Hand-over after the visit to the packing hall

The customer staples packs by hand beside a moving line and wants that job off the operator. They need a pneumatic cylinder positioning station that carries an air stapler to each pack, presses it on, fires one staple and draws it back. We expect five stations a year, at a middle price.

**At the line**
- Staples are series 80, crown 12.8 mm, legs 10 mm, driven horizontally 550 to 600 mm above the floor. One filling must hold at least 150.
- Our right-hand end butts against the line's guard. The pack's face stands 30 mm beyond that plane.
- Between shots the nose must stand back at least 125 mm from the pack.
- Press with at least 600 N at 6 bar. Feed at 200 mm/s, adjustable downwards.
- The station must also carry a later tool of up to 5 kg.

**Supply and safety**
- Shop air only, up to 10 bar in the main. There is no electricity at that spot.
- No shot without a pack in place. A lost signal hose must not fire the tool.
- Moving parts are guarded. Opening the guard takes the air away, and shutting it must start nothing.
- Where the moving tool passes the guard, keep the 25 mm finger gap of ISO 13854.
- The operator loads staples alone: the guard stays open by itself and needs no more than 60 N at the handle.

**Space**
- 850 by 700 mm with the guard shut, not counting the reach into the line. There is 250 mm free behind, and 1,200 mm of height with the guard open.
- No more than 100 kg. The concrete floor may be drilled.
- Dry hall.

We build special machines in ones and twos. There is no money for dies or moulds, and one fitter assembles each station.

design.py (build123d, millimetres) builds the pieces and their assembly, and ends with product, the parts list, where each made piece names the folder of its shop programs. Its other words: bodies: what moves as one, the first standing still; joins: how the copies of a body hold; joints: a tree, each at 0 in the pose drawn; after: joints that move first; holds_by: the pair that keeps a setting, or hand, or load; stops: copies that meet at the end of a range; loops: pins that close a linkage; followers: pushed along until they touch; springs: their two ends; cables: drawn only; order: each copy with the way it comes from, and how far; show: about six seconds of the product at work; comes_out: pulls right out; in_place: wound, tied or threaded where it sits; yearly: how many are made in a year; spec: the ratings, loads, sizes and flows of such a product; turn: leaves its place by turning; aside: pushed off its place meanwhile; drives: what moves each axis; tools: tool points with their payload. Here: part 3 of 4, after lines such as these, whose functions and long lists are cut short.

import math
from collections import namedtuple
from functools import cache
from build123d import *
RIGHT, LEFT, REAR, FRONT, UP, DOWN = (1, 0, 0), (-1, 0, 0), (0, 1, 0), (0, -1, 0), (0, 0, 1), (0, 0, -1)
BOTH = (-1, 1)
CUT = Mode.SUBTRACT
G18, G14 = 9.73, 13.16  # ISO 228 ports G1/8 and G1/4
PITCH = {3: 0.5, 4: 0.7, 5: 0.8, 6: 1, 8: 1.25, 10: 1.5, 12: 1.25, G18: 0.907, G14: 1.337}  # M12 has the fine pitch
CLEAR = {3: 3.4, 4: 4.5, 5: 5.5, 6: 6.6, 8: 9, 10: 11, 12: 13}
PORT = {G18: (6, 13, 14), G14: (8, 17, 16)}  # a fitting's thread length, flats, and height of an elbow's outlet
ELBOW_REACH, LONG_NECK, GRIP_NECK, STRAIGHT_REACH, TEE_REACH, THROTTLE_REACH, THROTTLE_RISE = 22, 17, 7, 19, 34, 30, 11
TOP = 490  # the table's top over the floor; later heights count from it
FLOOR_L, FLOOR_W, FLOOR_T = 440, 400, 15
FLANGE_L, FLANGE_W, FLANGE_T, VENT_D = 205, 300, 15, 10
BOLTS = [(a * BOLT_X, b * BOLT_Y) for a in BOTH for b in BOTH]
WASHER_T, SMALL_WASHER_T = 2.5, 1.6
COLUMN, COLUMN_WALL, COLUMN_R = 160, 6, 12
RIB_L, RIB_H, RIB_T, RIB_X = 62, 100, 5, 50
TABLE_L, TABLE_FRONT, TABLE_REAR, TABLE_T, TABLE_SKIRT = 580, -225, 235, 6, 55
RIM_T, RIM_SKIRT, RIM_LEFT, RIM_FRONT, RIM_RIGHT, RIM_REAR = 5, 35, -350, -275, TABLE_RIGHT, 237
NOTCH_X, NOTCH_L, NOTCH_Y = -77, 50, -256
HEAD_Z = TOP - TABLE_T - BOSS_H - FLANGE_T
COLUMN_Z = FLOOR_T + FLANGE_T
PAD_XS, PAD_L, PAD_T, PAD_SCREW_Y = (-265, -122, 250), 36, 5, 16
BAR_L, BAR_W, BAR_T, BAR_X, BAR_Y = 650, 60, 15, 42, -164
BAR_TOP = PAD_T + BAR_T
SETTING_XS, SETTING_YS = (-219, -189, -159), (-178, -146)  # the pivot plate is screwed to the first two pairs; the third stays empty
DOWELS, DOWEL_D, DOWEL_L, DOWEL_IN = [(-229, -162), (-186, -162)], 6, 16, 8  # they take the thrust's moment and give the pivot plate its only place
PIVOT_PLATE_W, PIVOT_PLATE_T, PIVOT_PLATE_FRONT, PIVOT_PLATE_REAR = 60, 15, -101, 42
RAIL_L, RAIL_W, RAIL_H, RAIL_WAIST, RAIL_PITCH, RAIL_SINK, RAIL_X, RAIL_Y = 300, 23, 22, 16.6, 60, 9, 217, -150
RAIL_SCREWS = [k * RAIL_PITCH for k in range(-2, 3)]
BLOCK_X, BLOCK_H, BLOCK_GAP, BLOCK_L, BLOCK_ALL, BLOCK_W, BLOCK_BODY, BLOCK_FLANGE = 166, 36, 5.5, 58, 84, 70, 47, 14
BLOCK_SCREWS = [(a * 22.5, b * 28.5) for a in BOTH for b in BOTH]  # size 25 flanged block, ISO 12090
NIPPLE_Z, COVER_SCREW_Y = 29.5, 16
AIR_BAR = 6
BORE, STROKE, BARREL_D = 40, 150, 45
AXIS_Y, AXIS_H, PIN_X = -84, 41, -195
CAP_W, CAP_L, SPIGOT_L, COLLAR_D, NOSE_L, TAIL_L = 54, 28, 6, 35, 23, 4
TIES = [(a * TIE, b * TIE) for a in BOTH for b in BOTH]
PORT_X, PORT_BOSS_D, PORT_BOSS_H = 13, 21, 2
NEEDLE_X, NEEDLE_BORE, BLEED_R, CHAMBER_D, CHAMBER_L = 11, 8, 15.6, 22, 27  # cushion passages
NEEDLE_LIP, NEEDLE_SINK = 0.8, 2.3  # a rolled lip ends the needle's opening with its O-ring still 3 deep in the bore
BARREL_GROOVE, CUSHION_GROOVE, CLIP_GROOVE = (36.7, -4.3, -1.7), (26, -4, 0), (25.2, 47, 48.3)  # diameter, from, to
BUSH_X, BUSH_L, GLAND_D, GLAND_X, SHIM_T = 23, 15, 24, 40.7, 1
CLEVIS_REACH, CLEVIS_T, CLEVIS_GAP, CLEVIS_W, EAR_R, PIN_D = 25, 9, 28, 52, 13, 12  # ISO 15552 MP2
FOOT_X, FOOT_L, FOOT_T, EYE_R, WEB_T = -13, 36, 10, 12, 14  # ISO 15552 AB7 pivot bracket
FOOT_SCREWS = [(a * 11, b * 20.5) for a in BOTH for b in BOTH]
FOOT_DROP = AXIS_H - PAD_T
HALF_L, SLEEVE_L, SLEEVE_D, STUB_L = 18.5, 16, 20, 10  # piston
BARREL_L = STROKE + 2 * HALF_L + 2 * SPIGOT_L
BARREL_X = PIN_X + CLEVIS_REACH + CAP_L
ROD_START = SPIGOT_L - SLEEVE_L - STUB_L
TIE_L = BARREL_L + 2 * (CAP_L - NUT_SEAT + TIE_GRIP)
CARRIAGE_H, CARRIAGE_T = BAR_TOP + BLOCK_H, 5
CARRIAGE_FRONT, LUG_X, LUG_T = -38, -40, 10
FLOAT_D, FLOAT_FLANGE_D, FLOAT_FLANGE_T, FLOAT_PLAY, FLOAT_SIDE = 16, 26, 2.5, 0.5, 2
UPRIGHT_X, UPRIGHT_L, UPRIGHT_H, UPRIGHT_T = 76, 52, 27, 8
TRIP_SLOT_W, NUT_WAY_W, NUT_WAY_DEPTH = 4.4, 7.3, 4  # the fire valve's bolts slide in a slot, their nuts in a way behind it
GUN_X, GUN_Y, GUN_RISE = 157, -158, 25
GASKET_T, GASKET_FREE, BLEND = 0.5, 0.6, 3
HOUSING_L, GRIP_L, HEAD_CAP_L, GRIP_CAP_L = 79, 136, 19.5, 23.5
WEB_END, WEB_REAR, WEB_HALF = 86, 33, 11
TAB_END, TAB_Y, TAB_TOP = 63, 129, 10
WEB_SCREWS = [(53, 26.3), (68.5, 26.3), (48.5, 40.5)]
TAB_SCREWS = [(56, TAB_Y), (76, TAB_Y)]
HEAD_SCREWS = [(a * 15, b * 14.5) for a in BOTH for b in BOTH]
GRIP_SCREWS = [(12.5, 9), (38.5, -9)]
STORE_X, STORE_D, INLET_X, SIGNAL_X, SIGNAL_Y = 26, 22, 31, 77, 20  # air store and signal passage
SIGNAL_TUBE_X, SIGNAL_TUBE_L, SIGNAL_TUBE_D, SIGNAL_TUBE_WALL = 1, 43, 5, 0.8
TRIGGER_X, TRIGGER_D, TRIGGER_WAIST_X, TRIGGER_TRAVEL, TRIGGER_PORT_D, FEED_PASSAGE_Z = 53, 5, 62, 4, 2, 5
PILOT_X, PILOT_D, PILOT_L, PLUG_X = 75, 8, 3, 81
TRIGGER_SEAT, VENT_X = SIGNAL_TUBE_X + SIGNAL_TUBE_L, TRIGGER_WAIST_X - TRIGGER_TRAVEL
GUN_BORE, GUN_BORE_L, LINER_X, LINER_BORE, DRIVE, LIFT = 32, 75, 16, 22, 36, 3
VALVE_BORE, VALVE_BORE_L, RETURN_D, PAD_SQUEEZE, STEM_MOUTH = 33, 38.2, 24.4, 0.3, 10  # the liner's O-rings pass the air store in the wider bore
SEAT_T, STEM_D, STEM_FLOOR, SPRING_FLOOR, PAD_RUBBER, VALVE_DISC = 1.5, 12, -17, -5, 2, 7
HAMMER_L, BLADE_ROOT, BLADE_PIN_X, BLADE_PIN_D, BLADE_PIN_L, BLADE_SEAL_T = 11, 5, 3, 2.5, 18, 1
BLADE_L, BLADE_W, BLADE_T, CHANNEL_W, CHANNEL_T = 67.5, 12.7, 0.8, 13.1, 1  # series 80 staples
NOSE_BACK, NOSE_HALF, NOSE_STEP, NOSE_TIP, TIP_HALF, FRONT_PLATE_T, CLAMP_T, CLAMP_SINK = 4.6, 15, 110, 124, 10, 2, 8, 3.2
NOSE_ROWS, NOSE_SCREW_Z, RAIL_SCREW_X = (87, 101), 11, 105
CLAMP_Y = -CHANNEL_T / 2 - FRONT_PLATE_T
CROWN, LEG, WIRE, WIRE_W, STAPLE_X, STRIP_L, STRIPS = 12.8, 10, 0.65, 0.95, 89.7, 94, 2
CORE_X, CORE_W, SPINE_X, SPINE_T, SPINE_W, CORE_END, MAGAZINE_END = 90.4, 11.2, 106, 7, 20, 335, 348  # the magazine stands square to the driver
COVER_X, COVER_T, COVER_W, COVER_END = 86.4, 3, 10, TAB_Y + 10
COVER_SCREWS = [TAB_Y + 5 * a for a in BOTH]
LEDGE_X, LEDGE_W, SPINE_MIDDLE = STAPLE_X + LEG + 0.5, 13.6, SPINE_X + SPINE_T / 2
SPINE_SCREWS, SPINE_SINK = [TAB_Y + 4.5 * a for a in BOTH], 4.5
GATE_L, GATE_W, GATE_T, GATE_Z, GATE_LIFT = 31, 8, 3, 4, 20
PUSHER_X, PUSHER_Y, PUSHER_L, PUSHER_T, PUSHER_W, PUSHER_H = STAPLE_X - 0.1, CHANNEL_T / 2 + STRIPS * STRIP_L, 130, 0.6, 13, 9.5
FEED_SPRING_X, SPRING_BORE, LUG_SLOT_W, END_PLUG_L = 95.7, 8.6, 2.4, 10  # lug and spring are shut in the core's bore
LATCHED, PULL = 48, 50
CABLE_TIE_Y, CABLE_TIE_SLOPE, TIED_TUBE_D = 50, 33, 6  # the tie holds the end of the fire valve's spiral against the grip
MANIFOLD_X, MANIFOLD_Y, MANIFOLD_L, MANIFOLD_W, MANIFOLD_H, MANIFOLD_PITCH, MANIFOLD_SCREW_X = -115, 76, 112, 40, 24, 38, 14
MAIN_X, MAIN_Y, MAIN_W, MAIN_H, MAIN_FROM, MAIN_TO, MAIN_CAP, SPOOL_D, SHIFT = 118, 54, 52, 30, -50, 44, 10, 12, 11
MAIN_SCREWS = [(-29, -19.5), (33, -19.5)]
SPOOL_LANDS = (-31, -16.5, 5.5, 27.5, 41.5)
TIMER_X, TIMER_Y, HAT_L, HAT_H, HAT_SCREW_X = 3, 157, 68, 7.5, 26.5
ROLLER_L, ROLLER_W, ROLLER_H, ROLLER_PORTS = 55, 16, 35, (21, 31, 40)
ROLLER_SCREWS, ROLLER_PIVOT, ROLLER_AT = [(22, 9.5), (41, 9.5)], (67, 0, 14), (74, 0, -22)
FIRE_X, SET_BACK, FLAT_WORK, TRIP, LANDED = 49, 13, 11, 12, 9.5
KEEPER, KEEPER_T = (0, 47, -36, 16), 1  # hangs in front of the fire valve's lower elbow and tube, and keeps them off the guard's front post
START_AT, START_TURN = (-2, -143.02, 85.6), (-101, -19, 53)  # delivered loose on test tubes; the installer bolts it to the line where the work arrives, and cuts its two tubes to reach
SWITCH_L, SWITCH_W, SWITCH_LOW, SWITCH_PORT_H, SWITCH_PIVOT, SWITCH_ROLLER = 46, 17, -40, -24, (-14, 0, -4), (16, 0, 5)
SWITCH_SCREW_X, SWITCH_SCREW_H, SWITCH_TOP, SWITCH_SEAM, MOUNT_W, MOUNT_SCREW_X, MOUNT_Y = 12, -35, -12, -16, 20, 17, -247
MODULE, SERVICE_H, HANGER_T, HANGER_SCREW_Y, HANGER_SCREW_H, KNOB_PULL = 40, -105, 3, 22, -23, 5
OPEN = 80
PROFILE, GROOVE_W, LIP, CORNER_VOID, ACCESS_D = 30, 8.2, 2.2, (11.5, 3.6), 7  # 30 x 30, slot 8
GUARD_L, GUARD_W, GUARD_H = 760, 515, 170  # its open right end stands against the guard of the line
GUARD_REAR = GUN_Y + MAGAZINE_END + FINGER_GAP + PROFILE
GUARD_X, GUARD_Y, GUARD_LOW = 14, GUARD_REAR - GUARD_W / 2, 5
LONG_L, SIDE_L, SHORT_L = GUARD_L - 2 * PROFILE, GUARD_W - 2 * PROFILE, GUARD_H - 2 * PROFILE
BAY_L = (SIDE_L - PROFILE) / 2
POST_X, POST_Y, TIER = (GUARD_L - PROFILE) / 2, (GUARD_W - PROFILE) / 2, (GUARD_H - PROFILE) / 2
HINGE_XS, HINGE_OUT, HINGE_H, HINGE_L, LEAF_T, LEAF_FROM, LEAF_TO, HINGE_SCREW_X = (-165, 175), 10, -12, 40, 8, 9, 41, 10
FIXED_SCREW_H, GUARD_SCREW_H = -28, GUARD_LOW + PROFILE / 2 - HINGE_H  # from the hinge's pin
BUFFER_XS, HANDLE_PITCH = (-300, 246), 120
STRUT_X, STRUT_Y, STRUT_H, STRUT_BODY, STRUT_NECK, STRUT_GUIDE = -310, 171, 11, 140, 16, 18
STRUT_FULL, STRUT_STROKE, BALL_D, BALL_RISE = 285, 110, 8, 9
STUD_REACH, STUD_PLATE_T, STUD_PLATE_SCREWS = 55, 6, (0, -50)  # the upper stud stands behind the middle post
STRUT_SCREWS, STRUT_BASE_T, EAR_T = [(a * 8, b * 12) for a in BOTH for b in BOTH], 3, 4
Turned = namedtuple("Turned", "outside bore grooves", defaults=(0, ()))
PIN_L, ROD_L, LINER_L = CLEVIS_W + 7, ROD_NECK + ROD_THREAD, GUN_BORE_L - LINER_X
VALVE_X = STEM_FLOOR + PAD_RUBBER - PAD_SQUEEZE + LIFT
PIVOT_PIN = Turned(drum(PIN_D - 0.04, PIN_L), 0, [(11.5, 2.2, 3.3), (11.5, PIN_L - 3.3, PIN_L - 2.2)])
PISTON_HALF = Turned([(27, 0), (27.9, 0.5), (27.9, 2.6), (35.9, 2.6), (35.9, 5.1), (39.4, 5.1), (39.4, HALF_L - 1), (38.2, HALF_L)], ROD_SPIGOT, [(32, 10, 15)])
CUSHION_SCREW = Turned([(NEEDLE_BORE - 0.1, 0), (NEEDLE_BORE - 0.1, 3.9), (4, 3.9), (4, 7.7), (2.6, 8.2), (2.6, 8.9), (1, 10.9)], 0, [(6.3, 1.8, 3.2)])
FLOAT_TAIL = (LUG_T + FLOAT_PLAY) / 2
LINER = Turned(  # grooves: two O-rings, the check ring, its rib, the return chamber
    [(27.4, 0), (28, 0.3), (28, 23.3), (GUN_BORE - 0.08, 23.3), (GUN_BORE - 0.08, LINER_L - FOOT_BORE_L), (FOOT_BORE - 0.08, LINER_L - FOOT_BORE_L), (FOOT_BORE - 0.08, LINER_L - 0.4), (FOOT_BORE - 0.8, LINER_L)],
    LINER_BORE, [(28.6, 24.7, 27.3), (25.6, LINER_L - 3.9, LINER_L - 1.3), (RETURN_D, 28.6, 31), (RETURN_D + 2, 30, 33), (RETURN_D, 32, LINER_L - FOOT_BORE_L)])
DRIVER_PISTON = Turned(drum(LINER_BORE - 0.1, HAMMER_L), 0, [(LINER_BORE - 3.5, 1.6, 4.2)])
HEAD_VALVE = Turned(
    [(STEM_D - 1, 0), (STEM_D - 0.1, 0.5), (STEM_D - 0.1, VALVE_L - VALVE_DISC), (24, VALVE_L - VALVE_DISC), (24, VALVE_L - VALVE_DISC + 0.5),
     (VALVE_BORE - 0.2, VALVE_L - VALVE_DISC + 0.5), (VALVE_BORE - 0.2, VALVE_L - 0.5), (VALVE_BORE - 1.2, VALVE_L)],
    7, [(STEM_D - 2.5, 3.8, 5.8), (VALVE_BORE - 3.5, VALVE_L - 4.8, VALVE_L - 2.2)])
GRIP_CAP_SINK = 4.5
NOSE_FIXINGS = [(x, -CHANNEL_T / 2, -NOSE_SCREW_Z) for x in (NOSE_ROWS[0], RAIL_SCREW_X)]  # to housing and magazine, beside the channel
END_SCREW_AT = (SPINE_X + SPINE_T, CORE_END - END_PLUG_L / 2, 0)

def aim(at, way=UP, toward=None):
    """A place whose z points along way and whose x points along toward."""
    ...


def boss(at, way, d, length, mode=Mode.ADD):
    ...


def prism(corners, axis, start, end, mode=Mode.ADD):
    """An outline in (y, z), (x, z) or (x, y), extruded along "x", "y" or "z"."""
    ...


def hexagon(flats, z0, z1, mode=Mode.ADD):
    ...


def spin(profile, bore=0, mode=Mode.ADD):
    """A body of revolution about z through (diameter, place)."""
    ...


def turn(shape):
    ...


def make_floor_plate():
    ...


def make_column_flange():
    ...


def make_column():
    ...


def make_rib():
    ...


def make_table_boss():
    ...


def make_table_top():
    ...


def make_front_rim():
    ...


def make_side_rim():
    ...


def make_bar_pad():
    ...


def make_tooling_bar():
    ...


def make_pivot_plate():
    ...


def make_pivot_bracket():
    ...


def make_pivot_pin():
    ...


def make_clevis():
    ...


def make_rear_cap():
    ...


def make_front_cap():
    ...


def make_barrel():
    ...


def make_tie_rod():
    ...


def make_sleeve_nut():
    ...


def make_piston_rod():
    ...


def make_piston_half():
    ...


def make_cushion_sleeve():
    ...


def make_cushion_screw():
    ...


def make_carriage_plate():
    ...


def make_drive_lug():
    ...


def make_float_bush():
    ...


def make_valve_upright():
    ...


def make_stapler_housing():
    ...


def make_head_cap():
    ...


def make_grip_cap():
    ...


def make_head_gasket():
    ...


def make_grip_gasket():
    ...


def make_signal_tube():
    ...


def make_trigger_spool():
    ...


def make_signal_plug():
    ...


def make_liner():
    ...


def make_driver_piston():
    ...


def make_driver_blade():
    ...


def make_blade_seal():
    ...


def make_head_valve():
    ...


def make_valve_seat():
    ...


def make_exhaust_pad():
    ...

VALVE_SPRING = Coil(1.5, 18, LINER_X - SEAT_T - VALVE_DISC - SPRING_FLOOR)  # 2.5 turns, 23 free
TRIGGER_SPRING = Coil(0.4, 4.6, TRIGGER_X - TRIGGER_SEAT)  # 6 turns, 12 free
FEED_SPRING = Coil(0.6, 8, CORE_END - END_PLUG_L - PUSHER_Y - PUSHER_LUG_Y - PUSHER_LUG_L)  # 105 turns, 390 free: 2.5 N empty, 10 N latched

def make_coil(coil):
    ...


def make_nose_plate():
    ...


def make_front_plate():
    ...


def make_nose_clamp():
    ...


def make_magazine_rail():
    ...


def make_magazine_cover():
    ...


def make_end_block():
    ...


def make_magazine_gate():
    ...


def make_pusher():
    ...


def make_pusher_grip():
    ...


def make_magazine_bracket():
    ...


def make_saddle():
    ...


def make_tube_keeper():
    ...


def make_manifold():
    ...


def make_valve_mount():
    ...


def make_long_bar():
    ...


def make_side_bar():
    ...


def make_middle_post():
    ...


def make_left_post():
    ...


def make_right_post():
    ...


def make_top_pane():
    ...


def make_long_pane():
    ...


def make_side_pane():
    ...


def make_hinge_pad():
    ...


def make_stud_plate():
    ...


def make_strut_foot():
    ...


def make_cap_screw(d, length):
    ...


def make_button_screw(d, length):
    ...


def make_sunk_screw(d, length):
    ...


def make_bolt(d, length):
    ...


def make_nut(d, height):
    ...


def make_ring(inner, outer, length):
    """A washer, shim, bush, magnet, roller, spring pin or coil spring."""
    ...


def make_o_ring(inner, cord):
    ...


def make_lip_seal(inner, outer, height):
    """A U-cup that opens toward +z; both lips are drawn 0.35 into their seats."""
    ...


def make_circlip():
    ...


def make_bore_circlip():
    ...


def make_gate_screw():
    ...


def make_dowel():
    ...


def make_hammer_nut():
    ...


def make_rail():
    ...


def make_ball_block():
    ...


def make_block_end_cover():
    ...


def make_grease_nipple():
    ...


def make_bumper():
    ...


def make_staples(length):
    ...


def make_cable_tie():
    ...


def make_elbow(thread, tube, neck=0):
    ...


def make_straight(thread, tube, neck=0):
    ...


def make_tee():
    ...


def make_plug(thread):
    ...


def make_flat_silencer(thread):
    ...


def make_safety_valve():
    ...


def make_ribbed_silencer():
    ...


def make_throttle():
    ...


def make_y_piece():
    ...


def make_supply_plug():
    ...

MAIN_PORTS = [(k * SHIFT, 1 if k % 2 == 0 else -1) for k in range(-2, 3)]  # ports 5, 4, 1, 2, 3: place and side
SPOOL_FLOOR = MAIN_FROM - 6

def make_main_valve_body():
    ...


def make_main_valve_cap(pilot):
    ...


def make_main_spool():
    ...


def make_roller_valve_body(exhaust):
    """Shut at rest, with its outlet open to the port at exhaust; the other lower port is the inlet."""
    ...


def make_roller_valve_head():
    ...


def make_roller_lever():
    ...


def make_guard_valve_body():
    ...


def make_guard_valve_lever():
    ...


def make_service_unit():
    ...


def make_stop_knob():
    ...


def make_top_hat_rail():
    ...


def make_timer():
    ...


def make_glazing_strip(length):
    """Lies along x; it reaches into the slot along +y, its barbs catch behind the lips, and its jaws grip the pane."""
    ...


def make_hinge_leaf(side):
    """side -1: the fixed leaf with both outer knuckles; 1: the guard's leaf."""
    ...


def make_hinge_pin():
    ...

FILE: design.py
def make_handle():
    end = HANDLE_PITCH / 2
    half = [(end + 10, 0, 0), (end + 10, 36, 16)], [(end - 10, 26, 8), (end - 10, 0, 0)]
    with BuildPart() as handle:
        prism(half[0] + [(-x, z, r) for x, z, r in half[0][::-1] + half[1][::-1]] + half[1], "y", -10, 10)
        for side in BOTH:
            boss((side * end, 0, 0), UP, CLEAR[6], LEAF_T, CUT)
            boss((side * end, 0, LEAF_T), UP, 11.5, 40, CUT)
    return handle.part


def make_buffer():
    with BuildPart() as buffer:
        spin([(6, -8), (6, 0), (20, 0), (19, GUARD_LOW)])
    return buffer.part


def make_strut_stud():
    with BuildPart() as stud:
        spin([(5, -10), (6, -9.5), (6, 0), (4.3, 0), (4.3, BALL_RISE)])
        hexagon(8, 0, 3)
        with Locations((0, 0, BALL_RISE)):
            Sphere(BALL_D / 2)
    return stud.part


def ball_socket(way):
    boss((-0.3 * BALL_D, 0, 0), RIGHT, 13, BALL_D)
    boss((0, 0, way * 5), (0, 0, way), 8, STRUT_NECK - 5)
    Sphere(BALL_D / 2 + 0.05, rotation=(0, 90, 0), mode=CUT)


def make_gas_spring_tube():
    end = STRUT_NECK + STRUT_BODY
    with BuildPart() as tube:
        turn(Turned([(11, STRUT_NECK), (15, STRUT_NECK + 2), (15, end - 1), (13, end)], 0, [(14, end - 17, end - 15)]))
        ball_socket(1)
        spin([(12.1, STRUT_NECK + 6), (12.1, end - STRUT_GUIDE), (6.1, end - STRUT_GUIDE), (6.1, end)], mode=CUT)
    return tube.part


def make_gas_spring_rod():
    piston = STRUT_NECK + STRUT_BODY - STRUT_GUIDE - STRUT_FULL
    with BuildPart() as rod:
        spin([(12, piston - 6), (12, piston), (6, piston), (6, -STRUT_NECK)])
        ball_socket(-1)
    return rod.part


# ================================================================ places
def point(place, at=(0, 0, 0)):
    return [round(v, 3) for v in (place * Pos(*at)).position]


def heading(place, way=UP):
    return [round(v, 6) for v in (place * Pos(*way)).position - place.position]


def middle(groove):
    return (groove[1] + groove[2]) / 2


TABLE = Pos(0, 0, TOP)
RAIL = TABLE * Pos(RAIL_X, RAIL_Y, BAR_TOP)
BALL_BLOCK = TABLE * Pos(BLOCK_X, RAIL_Y, BAR_TOP)
CARRIAGE = TABLE * Pos(BLOCK_X, RAIL_Y, CARRIAGE_H)
PIVOT = TABLE * Pos(PIN_X, AXIS_Y, AXIS_H)
CYLINDER = TABLE * Pos(BARREL_X, AXIS_Y, AXIS_H)
CAPS = [CYLINDER * Rot(0, 0, 180), CYLINDER * Pos(BARREL_L, 0, 0)]
NEEDLES = [cap * aim((NEEDLE_X, side * (CAP_W / 2 - NEEDLE_SINK), 0), (0, -side, 0)) for cap, side in zip(CAPS, BOTH)]
HALVES = [CYLINDER * aim((SPIGOT_L + HALF_L, 0, 0), way) for way in (LEFT, RIGHT)]
LUG = TABLE * aim((BLOCK_X + LUG_X, AXIS_Y, AXIS_H), RIGHT)
FLOAT_BUSHES = [LUG, LUG * aim((0, 0, 2 * FLOAT_TAIL), DOWN)]
GUN = TABLE * Pos(GUN_X, GUN_Y, CARRIAGE_H + CARRIAGE_T + GUN_RISE)
DRIVER = GUN * aim((0, 0, 0), RIGHT)
TRIGGER = DRIVER * Pos(SIGNAL_Y, 0, 0)
GATE = GUN * Pos(SPINE_MIDDLE, CORE_END + GATE_T / 2 + 0.1, GATE_Z)
PUSHER = GUN * Pos(0, PUSHER_Y, 0)
END_PLUG = GUN * aim((FEED_SPRING_X, CORE_END, 0), FRONT)
CABLE_TIE = GUN * Pos(0, CABLE_TIE_Y, 0)
BUTT_Y = GRIP_L + GASKET_T + GRIP_CAP_L
MANIFOLD = TABLE * Pos(MANIFOLD_X, MANIFOLD_Y, MANIFOLD_H / 2)
MAIN = TABLE * Pos(MAIN_X, MAIN_Y, MAIN_H / 2)
SPOOL = MAIN * aim((0, 0, 0), RIGHT)
TIMER = TABLE * Pos(TIMER_X, TIMER_Y, 0)
FIRE = CARRIAGE * Pos(FIRE_X, CARRIAGE_FRONT - ROLLER_W / 2, CARRIAGE_T + UPRIGHT_H - ROLLER_H / 2)
START = TABLE * Location(START_AT, START_TURN)
SWITCH = TABLE * Pos(NOTCH_X, MOUNT_Y - MOUNT_W / 2 - SWITCH_W / 2, 0)
SERVICE = TABLE * Pos(-TABLE_L / 2 - RIM_T - HANGER_T - MODULE / 2, 0, SERVICE_H)
STOP_KNOB = SERVICE * aim((-MODULE / 2, 0, 0), LEFT)
Y_PIECE = TABLE * aim((64, 1, 96), REAR) * Rot(0, 0, 50)
SUPPLY_PLUG = TABLE * aim((127, -312, -172), DOWN) * Rot(-12, 0, 0)

THROTTLES = [cap * Pos(PORT_X, 0, CAP_W / 2) * Rot(0, 0, swivel) for cap, swivel in zip(CAPS, (180, 130))]
MANIFOLD_INLET = MANIFOLD * aim((0, -MANIFOLD_L / 2, 0), FRONT, DOWN)
OUTLETS = [MANIFOLD * aim((MANIFOLD_W / 2, k * MANIFOLD_PITCH, 0), RIGHT) for k in (-1, 0, 1)]
STORE_OUTLET = OUTLETS[0] * Rot(0, 0, 18)
HOLD_OUTLET = MANIFOLD * aim((-MANIFOLD_W / 2, -MANIFOLD_PITCH, 0), LEFT) * Rot(0, 0, 168)
MAIN_ELBOWS = [MAIN * aim((x, side * MAIN_W / 2, 0), (0, side, 0), LEFT) * Rot(0, 0, side * rise) for (x, side), rise in zip(MAIN_PORTS[1:4], (18, 15, 48))]
PILOT_ELBOW = MAIN * aim((MAIN_TO + MAIN_CAP, 0, 0), RIGHT)
GRIP_ELBOW = GUN * aim((INLET_X, BUTT_Y, 0), REAR, LEFT)
SIGNAL_FITTING = GUN * aim((SIGNAL_X, WEB_REAR, 0), REAR)
FIRE_ELBOWS = [FIRE * aim((ROLLER_PORTS[1], 0, ROLLER_H / 2), UP, LEFT), FIRE * aim((ROLLER_PORTS[2], 0, -ROLLER_H / 2), DOWN, LEFT)]
START_IN = START * aim((ROLLER_PORTS[0], 0, -ROLLER_H / 2), DOWN, FRONT) * Rot(0, 0, 20)
START_OUT = START * aim((ROLLER_PORTS[1], 0, ROLLER_H / 2), UP, FRONT) * Rot(0, 0, -40)
SWITCH_FITTINGS = [SWITCH * aim((side * SWITCH_L / 2, 0, SWITCH_PORT_H), (side, 0, 0)) for side in BOTH]
SWITCH_EXHAUST = SWITCH * aim((0, 0, SWITCH_LOW), DOWN)
SERVICE_IN, SERVICE_OUT = (SERVICE * aim((0, side * 1.5 * MODULE, 0), (0, side, 0)) for side in BOTH)
SERVICE_PILOT = SERVICE * aim((0, 0, MODULE / 2), UP, REAR)

HINGE_AT = (0, GUARD_REAR + HINGE_OUT, HINGE_H)
HINGE = TABLE * Pos(*HINGE_AT)
SWUNG = HINGE * Rot(-OPEN, 0, 0)
GUARD = SWUNG * Pos(*HINGE_AT).inverse() * Pos(GUARD_X, GUARD_Y, GUARD_LOW + GUARD_H / 2)
LONG_BARS = [GUARD * aim((0, b * POST_Y, c * TIER), RIGHT) for c in (1, -1) for b in BOTH]
SIDE_BARS = [GUARD * aim((a * POST_X, 0, c * TIER), REAR) for a, c in ((-1, 1), (1, 1), (-1, -1))]
MIDDLE_POST = GUARD * Pos(-POST_X, 0, 0)
SCREWED_BARS = [(bar, LONG_L) for bar in LONG_BARS] + [(bar, SIDE_L) for bar in SIDE_BARS] + [(MIDDLE_POST, SHORT_L)]
TOP_PANE = GUARD * Pos(0, 0, TIER)
LONG_PANES = [GUARD * aim((0, b * POST_Y, 0), FRONT) for b in BOTH]
SIDE_PANES = [GUARD * aim((-POST_X, b * (BAY_L + PROFILE) / 2, 0), RIGHT) for b in BOTH]


def along(panes, span):
    return [pane * Rot(0, 0, turn) * Pos(0, span / 2, 0) for pane in panes for turn in (0, 180)]


def across(panes, span):
    return along([pane * Rot(0, 0, 90) for pane in panes], span)


# Seats on the faces of the guard's bars: z points out of the face, x along the slot.
HANDLE = GUARD * aim((0, -GUARD_W / 2, -TIER), FRONT)
BUFFERS = [GUARD * aim((x, -POST_Y, -GUARD_H / 2), DOWN) for x in BUFFER_XS]
SLOT_SCREWS = [
    *[SWUNG * aim((x + a * HINGE_SCREW_X, -HINGE_OUT, GUARD_SCREW_H), REAR) for x in HINGE_XS for a in BOTH],
    *[HANDLE * Pos(a * HANDLE_PITCH / 2, 0, 0) for a in BOTH],
]
STRUT_FOOT = TABLE * Pos(STRUT_X, STRUT_Y, 0)
STRUT_LOW = STRUT_FOOT * aim((0, 0, STRUT_H), RIGHT)
# The stud plate is clamped in the post's slot with the guard lying on the hinges' heels and the gas spring run right out, so that the spring never pushes on the heels
STRUT_SPAN = Vector(STUD_PLATE_T + BALL_RISE - LONG_L / 2, STUD_REACH, 0) - (GUARD.inverse() * STRUT_LOW).position
STUD_PLATE = GUARD * aim((-LONG_L / 2, 0, math.sqrt(STRUT_FULL**2 - STRUT_SPAN.X**2 - STRUT_SPAN.Y**2) - STRUT_SPAN.Z), RIGHT)
PLATE_SCREWS = [STUD_PLATE * Pos(0, y, 0) * Rot(0, 0, 90) for y in STUD_PLATE_SCREWS]
STRUT_HIGH = STUD_PLATE * Pos(STUD_REACH, 0, STUD_PLATE_T + BALL_RISE)
STRUT_WAY = (STRUT_HIGH.position - STRUT_LOW.position).normalized()
STRUT = aim(STRUT_LOW.position, tuple(STRUT_WAY), tuple(Vector(RIGHT) - STRUT_WAY * STRUT_WAY.X))

if __name__ == "__main__":
    flange, rib, table_boss, bar_pad = make_column_flange(), make_rib(), make_table_boss(), make_bar_pad()
    dowel, float_bush, strip, hinge_pad, strut_stud = make_dowel(), make_float_bush(), make_staples(STRIP_L), make_hinge_pad(), make_strut_stud()
    tie_rod, sleeve_nut, piston_half, cushion_sleeve, cushion_screw = make_tie_rod(), make_sleeve_nut(), make_piston_half(), make_cushion_sleeve(), make_cushion_screw()
    long_bar, side_bar, left_post, right_post = make_long_bar(), make_side_bar(), make_left_post(), make_right_post()
    under_bolts = [Pos(x, y, COLUMN_Z) for x, y in BOLTS] + [aim((x, y, HEAD_Z), DOWN) for x, y in BOLTS]
    under_pads = [TABLE * aim((x, BAR_Y + b * PAD_SCREW_Y, -TABLE_T), DOWN) for x in PAD_XS for b in BOTH]
    assembly = Compound(children=[
        Pos(0, 0, 0) * make_floor_plate(),  # Floor plate-1
        *[Pos(0, 0, z) * flange for z in (FLOOR_T, HEAD_Z)],  # Column flange
        Pos(0, 0, COLUMN_Z) * make_column(),  # Column-1
        *[aim((a * RIB_X - b * RIB_T / 2, b * COLUMN / 2, HEAD_Z), (b, 0, 0), (0, b, 0)) * rib for a in BOTH for b in BOTH],  # Rib
        *[place * make_ring(10.5, 30, WASHER_T) for place in under_bolts],  # Flange washer
        *[place * Pos(0, 0, WASHER_T) * make_bolt(10, 30) for place in under_bolts],  # Flange bolt
        TABLE * make_table_top(),  # Table top-1
        *[Pos(x, y, HEAD_Z + FLANGE_T) * table_boss for x, y in BOLTS],  # Table boss
        TABLE * Pos(0, TABLE_FRONT, 0) * make_front_rim(),  # Front rim-1
        TABLE * Pos(-TABLE_L / 2, 0, 0) * make_side_rim(),  # Side rim-1
        *[TABLE * Pos(x, BAR_Y, 0) * bar_pad for x in PAD_XS],  # Bar pad
        TABLE * Pos(BAR_X, BAR_Y, PAD_T) * make_tooling_bar(),  # Tooling bar-1
        *[place * make_ring(6.4, 12, SMALL_WASHER_T) for place in under_pads],  # Bar washer
        *[place * Pos(0, 0, SMALL_WASHER_T) * make_cap_screw(6, 20) for place in under_pads],  # Bar screw
        PIVOT * Pos(FOOT_X, 0, -FOOT_DROP) * make_pivot_plate(),  # Pivot plate-1
        *[TABLE * aim((x, y, PAD_T - PIVOT_PLATE_T), DOWN) * make_cap_screw(6, 30) for x in SETTING_XS[:2] for y in SETTING_YS],  # Pivot plate screw
        *[TABLE * Pos(x, y, PAD_T + DOWEL_IN - DOWEL_L) * dowel for x, y in DOWELS],  # Dowel
        RAIL * make_rail(),  # Profile rail-1
        *[RAIL * Pos(x, 0, RAIL_H - RAIL_SINK) * make_cap_screw(6, 25) for x in RAIL_SCREWS],  # Rail screw
        BALL_BLOCK * make_ball_block(),  # Ball block-1
        *[BALL_BLOCK * Rot(0, 0, turn) * Pos(BLOCK_L / 2, 0, 0) * make_block_end_cover() for turn in (180, 0)],  # Block end cover
        *[BALL_BLOCK * aim((a * (BLOCK_ALL / 2 - 3), b * COVER_SCREW_Y, NIPPLE_Z), (a, 0, 0)) * make_cap_screw(3, 16) for a in BOTH for b in BOTH],  # End cover screw
        BALL_BLOCK * aim((-BLOCK_ALL / 2, 0, NIPPLE_Z), LEFT) * make_grease_nipple(),  # Grease nipple-1

        PIVOT * make_pivot_bracket(),  # Pivot bracket-1

        *[PIVOT * Pos(FOOT_X + x, y, FOOT_T - FOOT_DROP) * make_cap_screw(6, 20) for x, y in FOOT_SCREWS],  # Bracket screw
        *[PIVOT * aim((0, b * 1.5, 0), (0, b, 0)) * make_ring(PIN_D, PIN_D + 2, 12) for b in BOTH],  # Pivot bush
        PIVOT * aim((0, -PIN_L / 2, 0), REAR) * make_pivot_pin(),  # Pivot pin-1
        *[PIVOT * aim((0, middle(groove) - PIN_L / 2 - 0.5, 0), REAR) * make_circlip() for groove in PIVOT_PIN.grooves],  # Circlip
        PIVOT * Pos(CLEVIS_REACH, 0, 0) * make_clevis(),  # Clevis-1
        *[PIVOT * aim((CLEVIS_REACH - CLEVIS_T, y, z), LEFT) * make_cap_screw(6, 16) for y, z in TIES],  # Clevis screw
        CAPS[0] * make_rear_cap(),  # Rear cap-1
        CAPS[1] * make_front_cap(),  # Front cap-1
        CYLINDER * aim((0, 0, 0), RIGHT) * make_barrel(),  # Cylinder barrel-1
        *[CYLINDER * aim(((BARREL_L - TIE_L) / 2, y, z), RIGHT) * tie_rod for y, z in TIES],  # Tie rod
        *[cap * aim((CAP_L - 0.5, y, z), LEFT) * sleeve_nut for cap in CAPS for y, z in TIES],  # Sleeve nut
        *[cap * aim((middle(BARREL_GROOVE), 0, 0), RIGHT) * make_o_ring(36, 2) for cap in CAPS],  # Barrel O-ring
        *[cap * aim((CUSHION_GROOVE[2], 0, 0), LEFT) * make_lip_seal(SLEEVE_D, CUSHION_GROOVE[0], 3.6) for cap in CAPS],  # Cushion seal
        *[place * cushion_screw for place in NEEDLES],  # Cushion screw
        *[place * Pos(0, 0, middle(CUSHION_SCREW.grooves[0])) * make_o_ring(6, 1) for place in NEEDLES],  # Needle O-ring
        CAPS[1] * aim((BUSH_X, 0, 0), RIGHT) * make_ring(16, 18, BUSH_L),  # Rod bush-1
        CAPS[1] * aim((CLIP_GROOVE[1] - SHIM_T, 0, 0), LEFT) * make_lip_seal(16, GLAND_D, 5),  # Rod seal-1
        CAPS[1] * aim((CLIP_GROOVE[1], 0, 0), LEFT) * make_ring(17, GLAND_D - 0.1, SHIM_T),  # Seal shim-1
        CAPS[1] * aim((CLIP_GROOVE[1], 0, 0), RIGHT) * make_bore_circlip(),  # Seal circlip-1
        CYLINDER * aim((ROD_START, 0, 0), RIGHT) * make_piston_rod(),  # Piston rod-1
        *[half * piston_half for half in HALVES],  # Piston half
        *[half * Pos(0, 0, PISTON_HALF.grooves[0][1]) * make_lip_seal(PISTON_HALF.grooves[0][0], BORE, 4.5) for half in HALVES],  # Piston seal
        *[half * Pos(0, 0, HALF_L) * cushion_sleeve for half in HALVES],  # Cushion sleeve
        HALVES[1] * Pos(0, 0, -2.5) * make_ring(28, 35, 5),  # Piston magnet-1
        HALVES[1] * Pos(0, 0, -5) * make_ring(35.95, BORE - 0.15, 10),  # Wear ring-1
        HALVES[1] * make_o_ring(12, 1.5),  # Piston O-ring-1
        HALVES[0] * Pos(0, 0, HALF_L + SLEEVE_L) * make_nut(10, 8.4),  # Piston nut-1
        *[place * make_throttle() for place in THROTTLES],  # Throttle

        CARRIAGE * make_carriage_plate(),  # Carriage plate-1
        LUG * make_drive_lug(),  # Drive lug-1
        CARRIAGE * aim((UPRIGHT_X, CARRIAGE_FRONT + UPRIGHT_T, CARRIAGE_T), FRONT) * make_valve_upright(),  # Valve upright-1
        *[CARRIAGE * Pos(x, y, CARRIAGE_T) * make_button_screw(8, 16) for x, y in BLOCK_SCREWS],  # Carriage screw
        *[place * float_bush for place in FLOAT_BUSHES],  # Float bush
        *[place * Pos(0, 0, -FLOAT_FLANGE_T - 6) * make_nut(12, 6) for place in FLOAT_BUSHES],  # Rod nut

        GUN * make_stapler_housing(),  # Stapler housing-1
        GUN * Pos(-GASKET_T, 0, 0) * make_head_cap(),  # Head cap-1
        DRIVER * Pos(0, 0, -GASKET_T) * make_head_gasket(),  # Head gasket-1
        GUN * Pos(0, GRIP_L + GASKET_T, 0) * make_grip_cap(),  # Grip cap-1
        GUN * aim((0, GRIP_L + GASKET_T, 0), FRONT) * make_grip_gasket(),  # Grip gasket-1
        *[GUN * aim((-GASKET_T - HEAD_CAP_L, y, z), LEFT) * make_cap_screw(4, 30) for y, z in HEAD_SCREWS],  # Cap screw
        *[GUN * aim((x, BUTT_Y - GRIP_CAP_SINK, z), REAR) * make_cap_screw(4, 30) for x, z in GRIP_SCREWS],  # Cap screw
        TRIGGER * Pos(0, 0, SIGNAL_TUBE_X) * make_signal_tube(),  # Signal tube-1
        TRIGGER * Pos(0, 0, TRIGGER_SEAT) * make_coil(TRIGGER_SPRING),  # Trigger spring-1
        TRIGGER * make_trigger_spool(),  # Trigger spool-1
        TRIGGER * Pos(0, 0, PLUG_X) * make_signal_plug(),  # Signal plug-1
        GUN * aim((VENT_X, WEB_REAR, 0), REAR) * make_ring(TRIGGER_PORT_D, 5.5, 3),  # Vent nozzle-1
        DRIVER * Pos(0, 0, LINER_X) * make_liner(),  # Cylinder liner-1
        DRIVER * Pos(0, 0, LINER_X + middle(LINER.grooves[0])) * make_o_ring(28, 2),  # Bore O-ring-1
        DRIVER * Pos(0, 0, LINER_X + middle(LINER.grooves[1])) * make_o_ring(25, 2),  # Foot O-ring-1
        DRIVER * Pos(0, 0, LINER_X + LINER.grooves[2][1] + 0.1) * make_ring(RETURN_D - 0.2, RETURN_D + 1.6, 2.2),  # Check ring-1
        DRIVER * Pos(0, 0, LINER_X + HAMMER_L + DRIVE) * make_bumper(),  # Bumper-1
        DRIVER * Pos(0, 0, GUN_BORE_L - BLADE_SEAL_T) * make_blade_seal(),  # Blade seal-1
        DRIVER * Pos(0, 0, LINER_X) * make_driver_piston(),  # Driver piston-1
        DRIVER * Pos(0, 0, LINER_X + middle(DRIVER_PISTON.grooves[0])) * make_o_ring(18, 2),  # Driver O-ring-1
        GUN * aim((LINER_X + BLADE_ROOT, BLADE_T / 2, 0), FRONT) * make_driver_blade(),  # Driver blade-1
        GUN * aim((LINER_X + BLADE_ROOT + BLADE_PIN_X, -BLADE_PIN_L / 2, 0), REAR) * make_ring(1.5, BLADE_PIN_D, BLADE_PIN_L),  # Blade pin-1
        DRIVER * Pos(0, 0, VALVE_X) * make_head_valve(),  # Head valve-1
        DRIVER * Pos(0, 0, LINER_X - SEAT_T) * make_valve_seat(),  # Valve seat-1
        DRIVER * Pos(0, 0, VALVE_X + middle(HEAD_VALVE.grooves[0])) * make_o_ring(9.5, 1.5),  # Stem O-ring-1
        DRIVER * Pos(0, 0, VALVE_X + middle(HEAD_VALVE.grooves[1])) * make_o_ring(29, 2),  # Valve O-ring-1
        DRIVER * Pos(0, 0, SPRING_FLOOR) * make_coil(VALVE_SPRING),  # Valve spring-1
        DRIVER * Pos(0, 0, STEM_FLOOR) * make_exhaust_pad(),  # Exhaust pad-1
        GUN * make_nose_plate(),  # Nose plate-1
        GUN * aim((0, -CHANNEL_T / 2, 0), FRONT) * make_front_plate(),  # Front plate-1
        GUN * Pos(0, CLAMP_Y, 0) * make_nose_clamp(),  # Nose clamp-1
        GUN * aim((NOSE_ROWS[0], CLAMP_Y - CLAMP_T + CLAMP_SINK, NOSE_SCREW_Z), FRONT) * make_cap_screw(3, 20),  # Nose screw-1
        GUN * aim((NOSE_ROWS[1], CLAMP_Y - CLAMP_T + CLAMP_SINK, NOSE_SCREW_Z), FRONT) * make_cap_screw(3, 12),  # Clamp screw-1
        GUN * make_magazine_rail(),  # Magazine rail-1
        *[GUN * aim(at, FRONT) * Pos(0, 0, -0.1) * make_sunk_screw(3, 12) for at in NOSE_FIXINGS],  # Magazine screw
        DRIVER * Pos(0, 0, COVER_X) * make_magazine_cover(),  # Magazine cover-1
        *[DRIVER * Pos(y, 0, COVER_X + COVER_T - 0.1) * make_sunk_screw(3, 8) for y in COVER_SCREWS],  # Cover screw
        *[GUN * Pos(0, CHANNEL_T / 2 + k * STRIP_L, 0) * strip for k in range(STRIPS)],  # Staple strip
        GUN * Pos(0, -CHANNEL_T / 2 + 0.02, 0) * make_staples(WIRE_W),  # Leading staple-1
        PUSHER * make_pusher(),  # Pusher-1
        PUSHER * make_pusher_grip(),  # Pusher grip-1
        END_PLUG * Pos(0, 0, END_PLUG_L) * make_coil(FEED_SPRING),  # Pusher spring-1
        END_PLUG * make_end_block(),  # Magazine end-1
        GUN * aim(END_SCREW_AT, RIGHT) * make_button_screw(3, 20),  # End screw-1
        GATE * make_magazine_gate(),  # Magazine gate-1
        GUN * aim((SPINE_MIDDLE, MAGAZINE_END - 1, GATE_Z), REAR) * make_gate_screw(),  # Gate screw-1
        GUN * make_magazine_bracket(),  # Magazine bracket-1
        *[GUN * aim((SPINE_MIDDLE, y, SPINE_SINK - GUN_RISE), DOWN) * make_cap_screw(4, 20) for y in SPINE_SCREWS],  # Spine screw
        GUN * make_saddle(),  # Stapler spacer-1
        *[GUN * Pos(x, y, WEB_HALF) * make_button_screw(4, 40) for x, y in WEB_SCREWS],  # Web screw
        *[GUN * Pos(x, y, TAB_TOP) * make_cap_screw(5, 40) for x, y in TAB_SCREWS],  # Tab screw
        CABLE_TIE * make_cable_tie(),  # Cable tie-1

        MANIFOLD * make_manifold(),  # Manifold-1
        *[MANIFOLD * Pos(-MANIFOLD_SCREW_X, b * MANIFOLD_PITCH / 2, MANIFOLD_H / 2) * make_bolt(6, 30) for b in BOTH],  # Manifold bolt
        MANIFOLD * aim((0, MANIFOLD_L / 2, 0), REAR) * make_safety_valve(),  # Safety valve-1
        *[MANIFOLD * aim((-MANIFOLD_W / 2, k * MANIFOLD_PITCH, 0), LEFT) * make_plug(G18) for k in (0, 1)],  # Side plug
        *[place * make_elbow(G14, 8) for place in (MANIFOLD_INLET, *MAIN_ELBOWS[:2], SERVICE_OUT)],  # Large elbow
        MAIN_ELBOWS[2] * make_tee(),  # Feed tee-1
        STORE_OUTLET * make_elbow(G18, 8, LONG_NECK),  # Black elbow-1
        GRIP_ELBOW * make_elbow(G18, 8, GRIP_NECK),  # Grip elbow-1
        *[place * make_elbow(G18, 6) for place in (HOLD_OUTLET, *FIRE_ELBOWS, START_IN, SERVICE_PILOT)],  # Elbow
        *[place * make_elbow(G18, 4) for place in (PILOT_ELBOW, START_OUT)],  # Pilot elbow
        OUTLETS[2] * make_straight(G18, 8),  # Main fitting-1
        OUTLETS[1] * make_straight(G18, 6),  # Signal fitting-1
        SIGNAL_FITTING * make_straight(G18, 6, GRIP_NECK),  # Long fitting-1
        SERVICE_IN * make_straight(G14, 8),  # Inlet fitting-1
        *[place * make_straight(G18, 8) for place in SWITCH_FITTINGS],  # Brass fitting
        MAIN * make_main_valve_body(),  # Main valve body-1
        MAIN * aim((MAIN_FROM, 0, 0), LEFT) * make_main_valve_cap(False),  # Main valve spring cap-1
        MAIN * aim((MAIN_TO, 0, 0), RIGHT) * make_main_valve_cap(True),  # Main valve pilot cap-1
        *[MAIN * aim((x + a * (MAIN_CAP - 3), b * COVER_SCREW_Y, 0), (a, 0, 0)) * make_cap_screw(3, 12) for a, x in zip(BOTH, (MAIN_FROM, MAIN_TO)) for b in BOTH],  # Valve cap screw
        SPOOL * make_main_spool(),  # Main valve spool-1
        *[SPOOL * Pos(0, 0, x) * make_o_ring(9, 1.5) for x in SPOOL_LANDS],  # Spool seal
        SPOOL * Pos(0, 0, SPOOL_FLOOR) * make_ring(8, 10, SPOOL_LANDS[0] - 2 - SPOOL_FLOOR),  # Spool spring-1
        *[MAIN * aim((x, MAIN_W / 2, 0), REAR) * make_flat_silencer(G14) for x, _ in MAIN_PORTS[::4]],  # Main silencer
        *[MAIN * Pos(x, y, MAIN_H / 2 - 5) * make_cap_screw(4, 30) for x, y in MAIN_SCREWS],  # Main valve screw
        TIMER * make_top_hat_rail(),  # Top-hat rail-1
        *[TIMER * Pos(a * HAT_SCREW_X, 0, 1) * make_cap_screw(5, 8) for a in BOTH],  # Top-hat screw
        TIMER * make_timer(),  # Timer-1
        FIRE * make_roller_valve_body(ROLLER_PORTS[0]),  # Roller valve body-1
        START * make_roller_valve_body(ROLLER_PORTS[2]),  # Start valve body-1
        *[place * make_roller_valve_head() for place in (FIRE, START)],  # Roller valve head
        *[place * make_roller_lever() for place in (FIRE, START)],  # Roller lever
        *[place * aim(ROLLER_AT, REAR) * Pos(0, 0, -2.5) * make_ring(4, 18, 5) for place in (FIRE, START)],  # Roller
        FIRE * aim((0, -ROLLER_W / 2, 0), FRONT) * make_tube_keeper(),  # Tube keeper-1
        *[FIRE * aim((x, -ROLLER_W / 2 - KEEPER_T, z), FRONT) * make_bolt(4, 25) for x, z in ROLLER_SCREWS],  # Fire valve bolt
        *[FIRE * aim((x, ROLLER_W / 2 + UPRIGHT_T - NUT_WAY_DEPTH, z), REAR) * make_nut(4, 3.2) for x, z in ROLLER_SCREWS],  # Fire valve nut
        FIRE * aim((ROLLER_PORTS[0], 0, -ROLLER_H / 2), DOWN) * make_flat_silencer(G18),  # Fire silencer-1
        START * aim((ROLLER_PORTS[2], 0, -ROLLER_H / 2), DOWN) * make_ribbed_silencer(),  # Start silencer-1
        Y_PIECE * make_y_piece(),  # Y-piece-1
        SUPPLY_PLUG * make_supply_plug(),  # Supply plug-1
        TABLE * Pos(NOTCH_X, MOUNT_Y, 0) * make_valve_mount(),  # Valve mount-1
        *[TABLE * Pos(NOTCH_X + a * MOUNT_SCREW_X, MOUNT_Y, -0.1) * make_sunk_screw(5, 16) for a in BOTH],  # Mount screw
        SWITCH * make_guard_valve_body(),  # Guard valve body-1
        SWITCH * make_guard_valve_lever(),  # Guard valve lever-1
        *[SWITCH * aim((a * SWITCH_SCREW_X, -SWITCH_W / 2, SWITCH_SCREW_H), FRONT) * make_cap_screw(4, 25) for a in BOTH],  # Guard valve screw
        SWITCH_EXHAUST * make_flat_silencer(G18),  # Guard silencer-1
        SERVICE * make_service_unit(),  # Service unit-1
        STOP_KNOB * make_stop_knob(),  # Stop knob-1
        *[SERVICE * aim((MODULE / 2, b * HANGER_SCREW_Y, HANGER_SCREW_H - SERVICE_H), LEFT) * make_cap_screw(5, 10) for b in BOTH],  # Service screw

        *[place * long_bar for place in LONG_BARS],  # Long bar
        *[place * side_bar for place in SIDE_BARS],  # Side bar
        MIDDLE_POST * make_middle_post(),  # Middle post-1
        *[GUARD * Pos(-POST_X, b * POST_Y, 0) * left_post for b in BOTH],  # Left post
        *[GUARD * Pos(POST_X, b * POST_Y, 0) * right_post for b in BOTH],  # Right post
        *[bar * aim((0, 0, a * (length / 2 + LIP)), (0, 0, a)) * make_button_screw(8, 20) for bar, length in SCREWED_BARS for a in BOTH],  # Core screw
        TOP_PANE * make_top_pane(),  # Top pane-1
        *[place * make_long_pane() for place in LONG_PANES],  # Long pane
        *[place * make_side_pane() for place in SIDE_PANES],  # Side pane
        *[place * make_glazing_strip(LONG_L) for place in along([TOP_PANE], SIDE_L) + along(LONG_PANES, SHORT_L)],  # Long strip
        *[place * make_glazing_strip(SIDE_L) for place in across([TOP_PANE], LONG_L)],  # Side strip
        *[place * make_glazing_strip(BAY_L) for place in along(SIDE_PANES, SHORT_L)],  # Bay strip
        *[place * make_glazing_strip(SHORT_L) for place in across(LONG_PANES, LONG_L) + across(SIDE_PANES, BAY_L)],  # Post strip
        *[HINGE * Pos(x, 0, 0) * make_hinge_leaf(-1) for x in HINGE_XS],  # Fixed leaf
        *[SWUNG * Pos(x, 0, 0) * make_hinge_leaf(1) for x in HINGE_XS],  # Guard leaf
        *[HINGE * aim((x - HINGE_L / 2, 0, 0), RIGHT) * make_hinge_pin() for x in HINGE_XS],  # Hinge pin
        *[HINGE * aim((x, -HINGE_OUT, 0), FRONT) * hinge_pad for x in HINGE_XS],  # Hinge pad
        *[HINGE * aim((x + a * HINGE_SCREW_X, LEAF_T - HINGE_OUT, FIXED_SCREW_H), REAR) * make_button_screw(6, 25) for x in HINGE_XS for a in BOTH],  # Hinge screw
        *[place * Pos(0, 0, LEAF_T) * make_button_screw(6, 16) for place in SLOT_SCREWS],  # Slot screw
        *[place * Pos(0, 0, -LIP) * make_hammer_nut() for place in (*SLOT_SCREWS, *BUFFERS, *PLATE_SCREWS)],  # Hammer nut
        HANDLE * make_handle(),  # Handle-1
        *[place * make_buffer() for place in BUFFERS],  # Buffer
        STUD_PLATE * make_stud_plate(),  # Stud plate-1
        *[place * Pos(0, 0, STUD_PLATE_T) * make_button_screw(6, 12) for place in PLATE_SCREWS],  # Plate screw
        *[place * Pos(0, 0, -BALL_RISE) * strut_stud for place in (STRUT_HIGH, STRUT_LOW)],  # Strut stud
        STRUT_FOOT * make_strut_foot(),  # Strut foot-1
        *[STRUT_FOOT * Pos(x, y, STRUT_BASE_T) * make_button_screw(5, 8) for x, y in STRUT_SCREWS],  # Strut screw
        STRUT_LOW * Pos(0, 0, -BALL_RISE - EAR_T - 5.2) * make_nut(6, 5.2),  # Stud nut-1
        STRUT * make_gas_spring_tube(),  # Gas spring tube-1
        STRUT * Pos(0, 0, STRUT_FULL) * make_gas_spring_rod(),  # Gas spring rod-1
    ])


# ================================================================ product
def copies(name, first, last=None):
    """Name-1 to Name-first, or Name-first to Name-last."""
    return [f"{name}-{k}" for k in (range(first, last + 1) if last else range(1, first + 1))]


def thread(male, d, at, way, depth):
    return {"male": male, "d": d, "pitch": PITCH[d], "from": list(at), "to": [a + w * depth for a, w in zip(at, way)]}


def threads_of(holes):
    return [thread(False, h.d, h.at, h.way, h.depth) for h in holes if h.core]


def made(folder, material, finish, **more):
    return {"folder": folder, "material": material, "finish": finish, **more}


def unit(name, material, finish, grams, **more):
    return {"bought": name, "material": material, "finish": finish, "grams": grams, **more}


def unit_screw(name, d, length, grams, head=0):
    return unit(name, "steel", BLACK, grams, threads=[thread(True, d, (0, 0, -head), DOWN, length - head)])


def standard(name, finish="zinc steel"):
    return {"bought": name, "finish": finish}


def ported(name, port, grams, finish, material="brass"):
    return unit(name, material, finish, grams, threads=[thread(True, port, (0, 0, 0), DOWN, PORT[port][0])])


def fitting(name, port, grams, finish="nickel", material="brass"):
    return ported(f"{name}, with captive sealing ring", port, grams, finish, material)  # the ring under the hexagon seals the port and isn't drawn


def put(names, way=None, travel=60):
    names = [names] if isinstance(names, str) else names
    return {"put": names, "from": list(way), "travel": travel} if way else {"put": names}


def group(name, *steps):
    return {"group": name, "steps": list(steps)}


def screwed_bar(k, name, nuts=()):
    """A guard bar with its slot nuts, and a core screw started in each end."""
    bar, length = SCREWED_BARS[k]
    return group(name.lower(), put(name), *[put(nuts, heading(bar), length)] * bool(nuts), put(f"Core screw-{2 * k + 1}", heading(bar, DOWN), 25), put(f"Core screw-{2 * k + 2}", heading(bar), 25))


def glazed(name, pane, strips):
    return group(name.lower(), put(name), *[put(strip, heading(pane, way), 15) for strip, way in zip(strips, (REAR, FRONT, LEFT, RIGHT))])


def loaded(name, y):
    """Staples that lie at y go onto the core behind the cover, with the pusher latched back."""
    return {"put": [name], "path": [[0, COVER_END + 1 - y, 0], [-LEG - 1, 0, 0], [0, 0, 40]], "aside": {part: [0, LATCHED, 0] for part in STAPLER_MOVERS["pusher"]}}


def mouth(body, place, at, way):
    """A tube's end in a push-in socket: a point inside it and one just outside, both heading out."""
    return [[body, point(place * Pos(*at), [out * w for w in way]), heading(place, way)] for out in (-5, 2)]


def elbow(body, place, port=G18, neck=0):
    return mouth(body, place, (ELBOW_REACH, 0, PORT[port][2] + neck), RIGHT)


def straight(body, place, reach=STRAIGHT_REACH):
    return mouth(body, place, (0, 0, reach), UP)


def over(body, *points):
    return [[body, point(TABLE, p), None] for p in points]


def coiled(xs, y, h, radius, start, hand, carried):
    """A spiral that passes the angle start at each of xs; from the turn carried on, it goes with the carriage."""
    points = []
    for k in range(6 * (len(xs) - 1) + 1):
        lap = min(k // 6, len(xs) - 2)
        lead, angle = xs[lap + 1] - xs[lap], math.radians(start + 60 * hand * k)
        at = (xs[lap] + lead * (k / 6 - lap), y + radius * math.cos(angle), h + radius * math.sin(angle))
        way = Vector(lead / (2 * math.pi * radius), -hand * math.sin(angle), hand * math.cos(angle)).normalized()
        points.append(["carriage" if k >= 6 * carried else "frame", point(TABLE, at), list(way)])
    return points


def tube(d, finish, start, between, end):
    through = start + between + [[body, at, [-w for w in way]] for body, at, way in end[::-1]]
    for before, here, after in zip(through, through[1:], through[2:]):
        here[2] = here[2] or list(((Vector(here[1]) - Vector(before[1])).normalized() + (Vector(after[1]) - Vector(here[1])).normalized()).normalized())
    return {"d": d, "finish": finish, "through": through}


def air(inlet, outlet, **valve):
    return {"of": "air", "bar": AIR_BAR, "in": inlet, "out": outlet, **valve}


def thrust(bore):
    return round(AIR_BAR / 10 * math.pi * bore**2 / 4)


STEEL, ALLOY, STAINLESS, TURNING, EXTRUSION = "mild steel S235", "aluminium 6061-T6", "stainless steel 304", "free-cutting steel 11SMnPb30", "aluminium 6063-T6"
BLUE, GREEN, GREY, BLACK, ANODISED = "#2f5f94 paint", "#35514f paint", "#8c8d8a paint", "blackened steel", "anodised aluminium"
BLUE_TUBE, DARK_TUBE, PALE_TUBE = "#2a52b0 plastic", "#16275e plastic", "#2f7fd0 plastic"
GUIDE = "profile rail and carriage 25, flanged, 300 long, 26.5 kN"
MAIN_VALVE = "5/2 spool valve G1/4, air pilot, spring return, 10 bar"
ROLLER_VALVE = "3/2 roller lever air limit switch valve G1/8, normally shut, spring return, 10 bar"
GUARD_VALVE = "3/2 roller lever air switch valve G1/8, side ports, normally shut, spring return, 10 bar"
SERVICE_UNIT = "air service unit G1/4, 10 bar: filter regulator with gauge and backflow, self-holding push-pull 3/2 stop valve, soft-start valve"
AIR_CYLINDER = f"tie-rod air cylinder ISO 15552, bore {BORE}, stroke {STROKE}, cushioned, magnetic piston, 10 bar"
PIVOT_BRACKET = f"pivot bracket AB7 with bushes, for ISO 15552 bore {BORE}"
STAPLER = "remote-fire air stapler for series 80 staples, long magazine, fires on signal pressure, 4 to 8 bar"
GAS_SPRING = f"gas spring 6/15, stroke {STRUT_STROKE}, length {STRUT_FULL}, 250 N, ball sockets, damped over the whole stroke"
DIE_CAST, HARDENED, PU = "die-cast aluminium", "hardened tool steel", "polyurethane rubber"
PISTON = ["Piston rod-1", *copies("Piston half", 2), *copies("Piston seal", 2), *copies("Cushion sleeve", 2), "Piston magnet-1", "Wear ring-1", "Piston O-ring-1", "Piston nut-1"]
PISTON_TAIL = ["Piston half-1", "Piston seal-1", "Cushion sleeve-1", "Piston nut-1"]
CYLINDER_UNIT = [
    "Cylinder barrel-1", "Rear cap-1", "Front cap-1", *copies("Tie rod", 4), *copies("Sleeve nut", 8), *copies("Barrel O-ring", 2), *copies("Cushion seal", 2), *copies("Cushion screw", 2), *copies("Needle O-ring", 2),
    "Rod bush-1", "Rod seal-1", "Seal shim-1", "Seal circlip-1",
]
STAPLER_BODY = [
    "Stapler housing-1", "Head cap-1", "Head gasket-1", "Grip cap-1", "Grip gasket-1", *copies("Cap screw", 6), "Signal tube-1", "Signal plug-1", "Trigger spring-1", "Vent nozzle-1",
    "Cylinder liner-1", "Bore O-ring-1", "Foot O-ring-1", "Check ring-1", "Bumper-1", "Blade seal-1", "Valve spring-1", "Exhaust pad-1", "Nose plate-1", "Front plate-1",
    "Magazine rail-1", *copies("Magazine screw", 2), "Pusher spring-1", "Magazine end-1", "End screw-1", "Gate screw-1",
]
STAPLER_MOVERS = {
    "driver": ["Driver piston-1", "Driver O-ring-1", "Driver blade-1", "Blade pin-1"],
    "head valve": ["Head valve-1", "Valve seat-1", "Stem O-ring-1", "Valve O-ring-1"],
    "trigger": ["Trigger spool-1"],
    "pusher": ["Pusher-1", "Pusher grip-1"],
    "gate": ["Magazine gate-1"],
}
MAIN_UNIT = ["Main valve body-1", "Main valve spring cap-1", "Main valve pilot cap-1", "Main valve spool-1", "Spool spring-1", *copies("Spool seal", 5), *copies("Valve cap screw", 4)]
BLOCK_UNIT = ["Ball block-1", *copies("Block end cover", 2), *copies("End cover screw", 4)]

GLAZING = [
    ("Top pane-1", TOP_PANE, copies("Long strip", 2) + copies("Side strip", 2)),
    *[(f"Long pane-{k + 1}", pane, copies("Long strip", 2 * k + 3, 2 * k + 4) + copies("Post strip", 2 * k + 1, 2 * k + 2)) for k, pane in enumerate(LONG_PANES)],
    *[(f"Side pane-{k + 1}", pane, copies("Bay strip", 2 * k + 1, 2 * k + 2) + copies("Post strip", 2 * k + 5, 2 * k + 6)) for k, pane in enumerate(SIDE_PANES)],
]
LOCKED = [
    ("Rod nut", 2, "Piston rod-1"), ("Carriage screw", 4, "Ball block-1"), ("Web screw", 3, "Carriage plate-1"), ("Tab screw", 2, "Carriage plate-1"),
    ("Cover screw", 2, "Magazine bracket-1"), ("Spine screw", 2, "Magazine rail-1"), ("Gate screw", 1, "Magazine rail-1"), ("End screw", 1, "Magazine end-1"), ("Cap screw", 6, "Stapler housing-1"),
    ("Strut stud", 1, "Stud plate-1"), ("Stud nut", 1, "Strut stud-2"),
]
HEAD_CHAMBER = point(GUN, (SPRING_FLOOR + VALVE_SPRING.fitted - LIFT / 2, 0, 14))

product = {
    "name": "Pneumatic cylinder positioning station with air stapler",
    "yearly": 5,
    "pieces": {
        "Floor plate": made("floor_plate", STEEL, BLUE),
        "Column flange": made("column_flange", STEEL, BLUE),
        "Column": made("column", STEEL, BLUE),
        "Rib": made("rib", STEEL, BLUE),
        "Table top": made("table_top", STEEL, BLUE),
        "Table boss": made("table_boss", STEEL, BLUE),
        "Front rim": made("front_rim", STEEL, BLUE),
        "Side rim": made("side_rim", STEEL, BLUE),
        "Bar pad": made("bar_pad", STEEL, BLUE),
        "Tooling bar": made("tooling_bar", STEEL, BLUE),
        "Pivot plate": made("pivot_plate", STEEL, BLUE),
        "Carriage plate": made("carriage_plate", STAINLESS, "stainless steel"),
        "Drive lug": made("drive_lug", STAINLESS, "stainless steel"),
        "Valve upright": made("valve_upright", STAINLESS, "stainless steel"),
        "Float bush": made("float_bush", TURNING, "zinc steel"),
        "Nose clamp": made("nose_clamp", ALLOY, "aluminium"),
        "Magazine cover": made("magazine_cover", STEEL, BLACK),
        "Magazine bracket": made("magazine_bracket", ALLOY, "dark grey paint"),
        "Stapler spacer": made("saddle", ALLOY, "aluminium"),
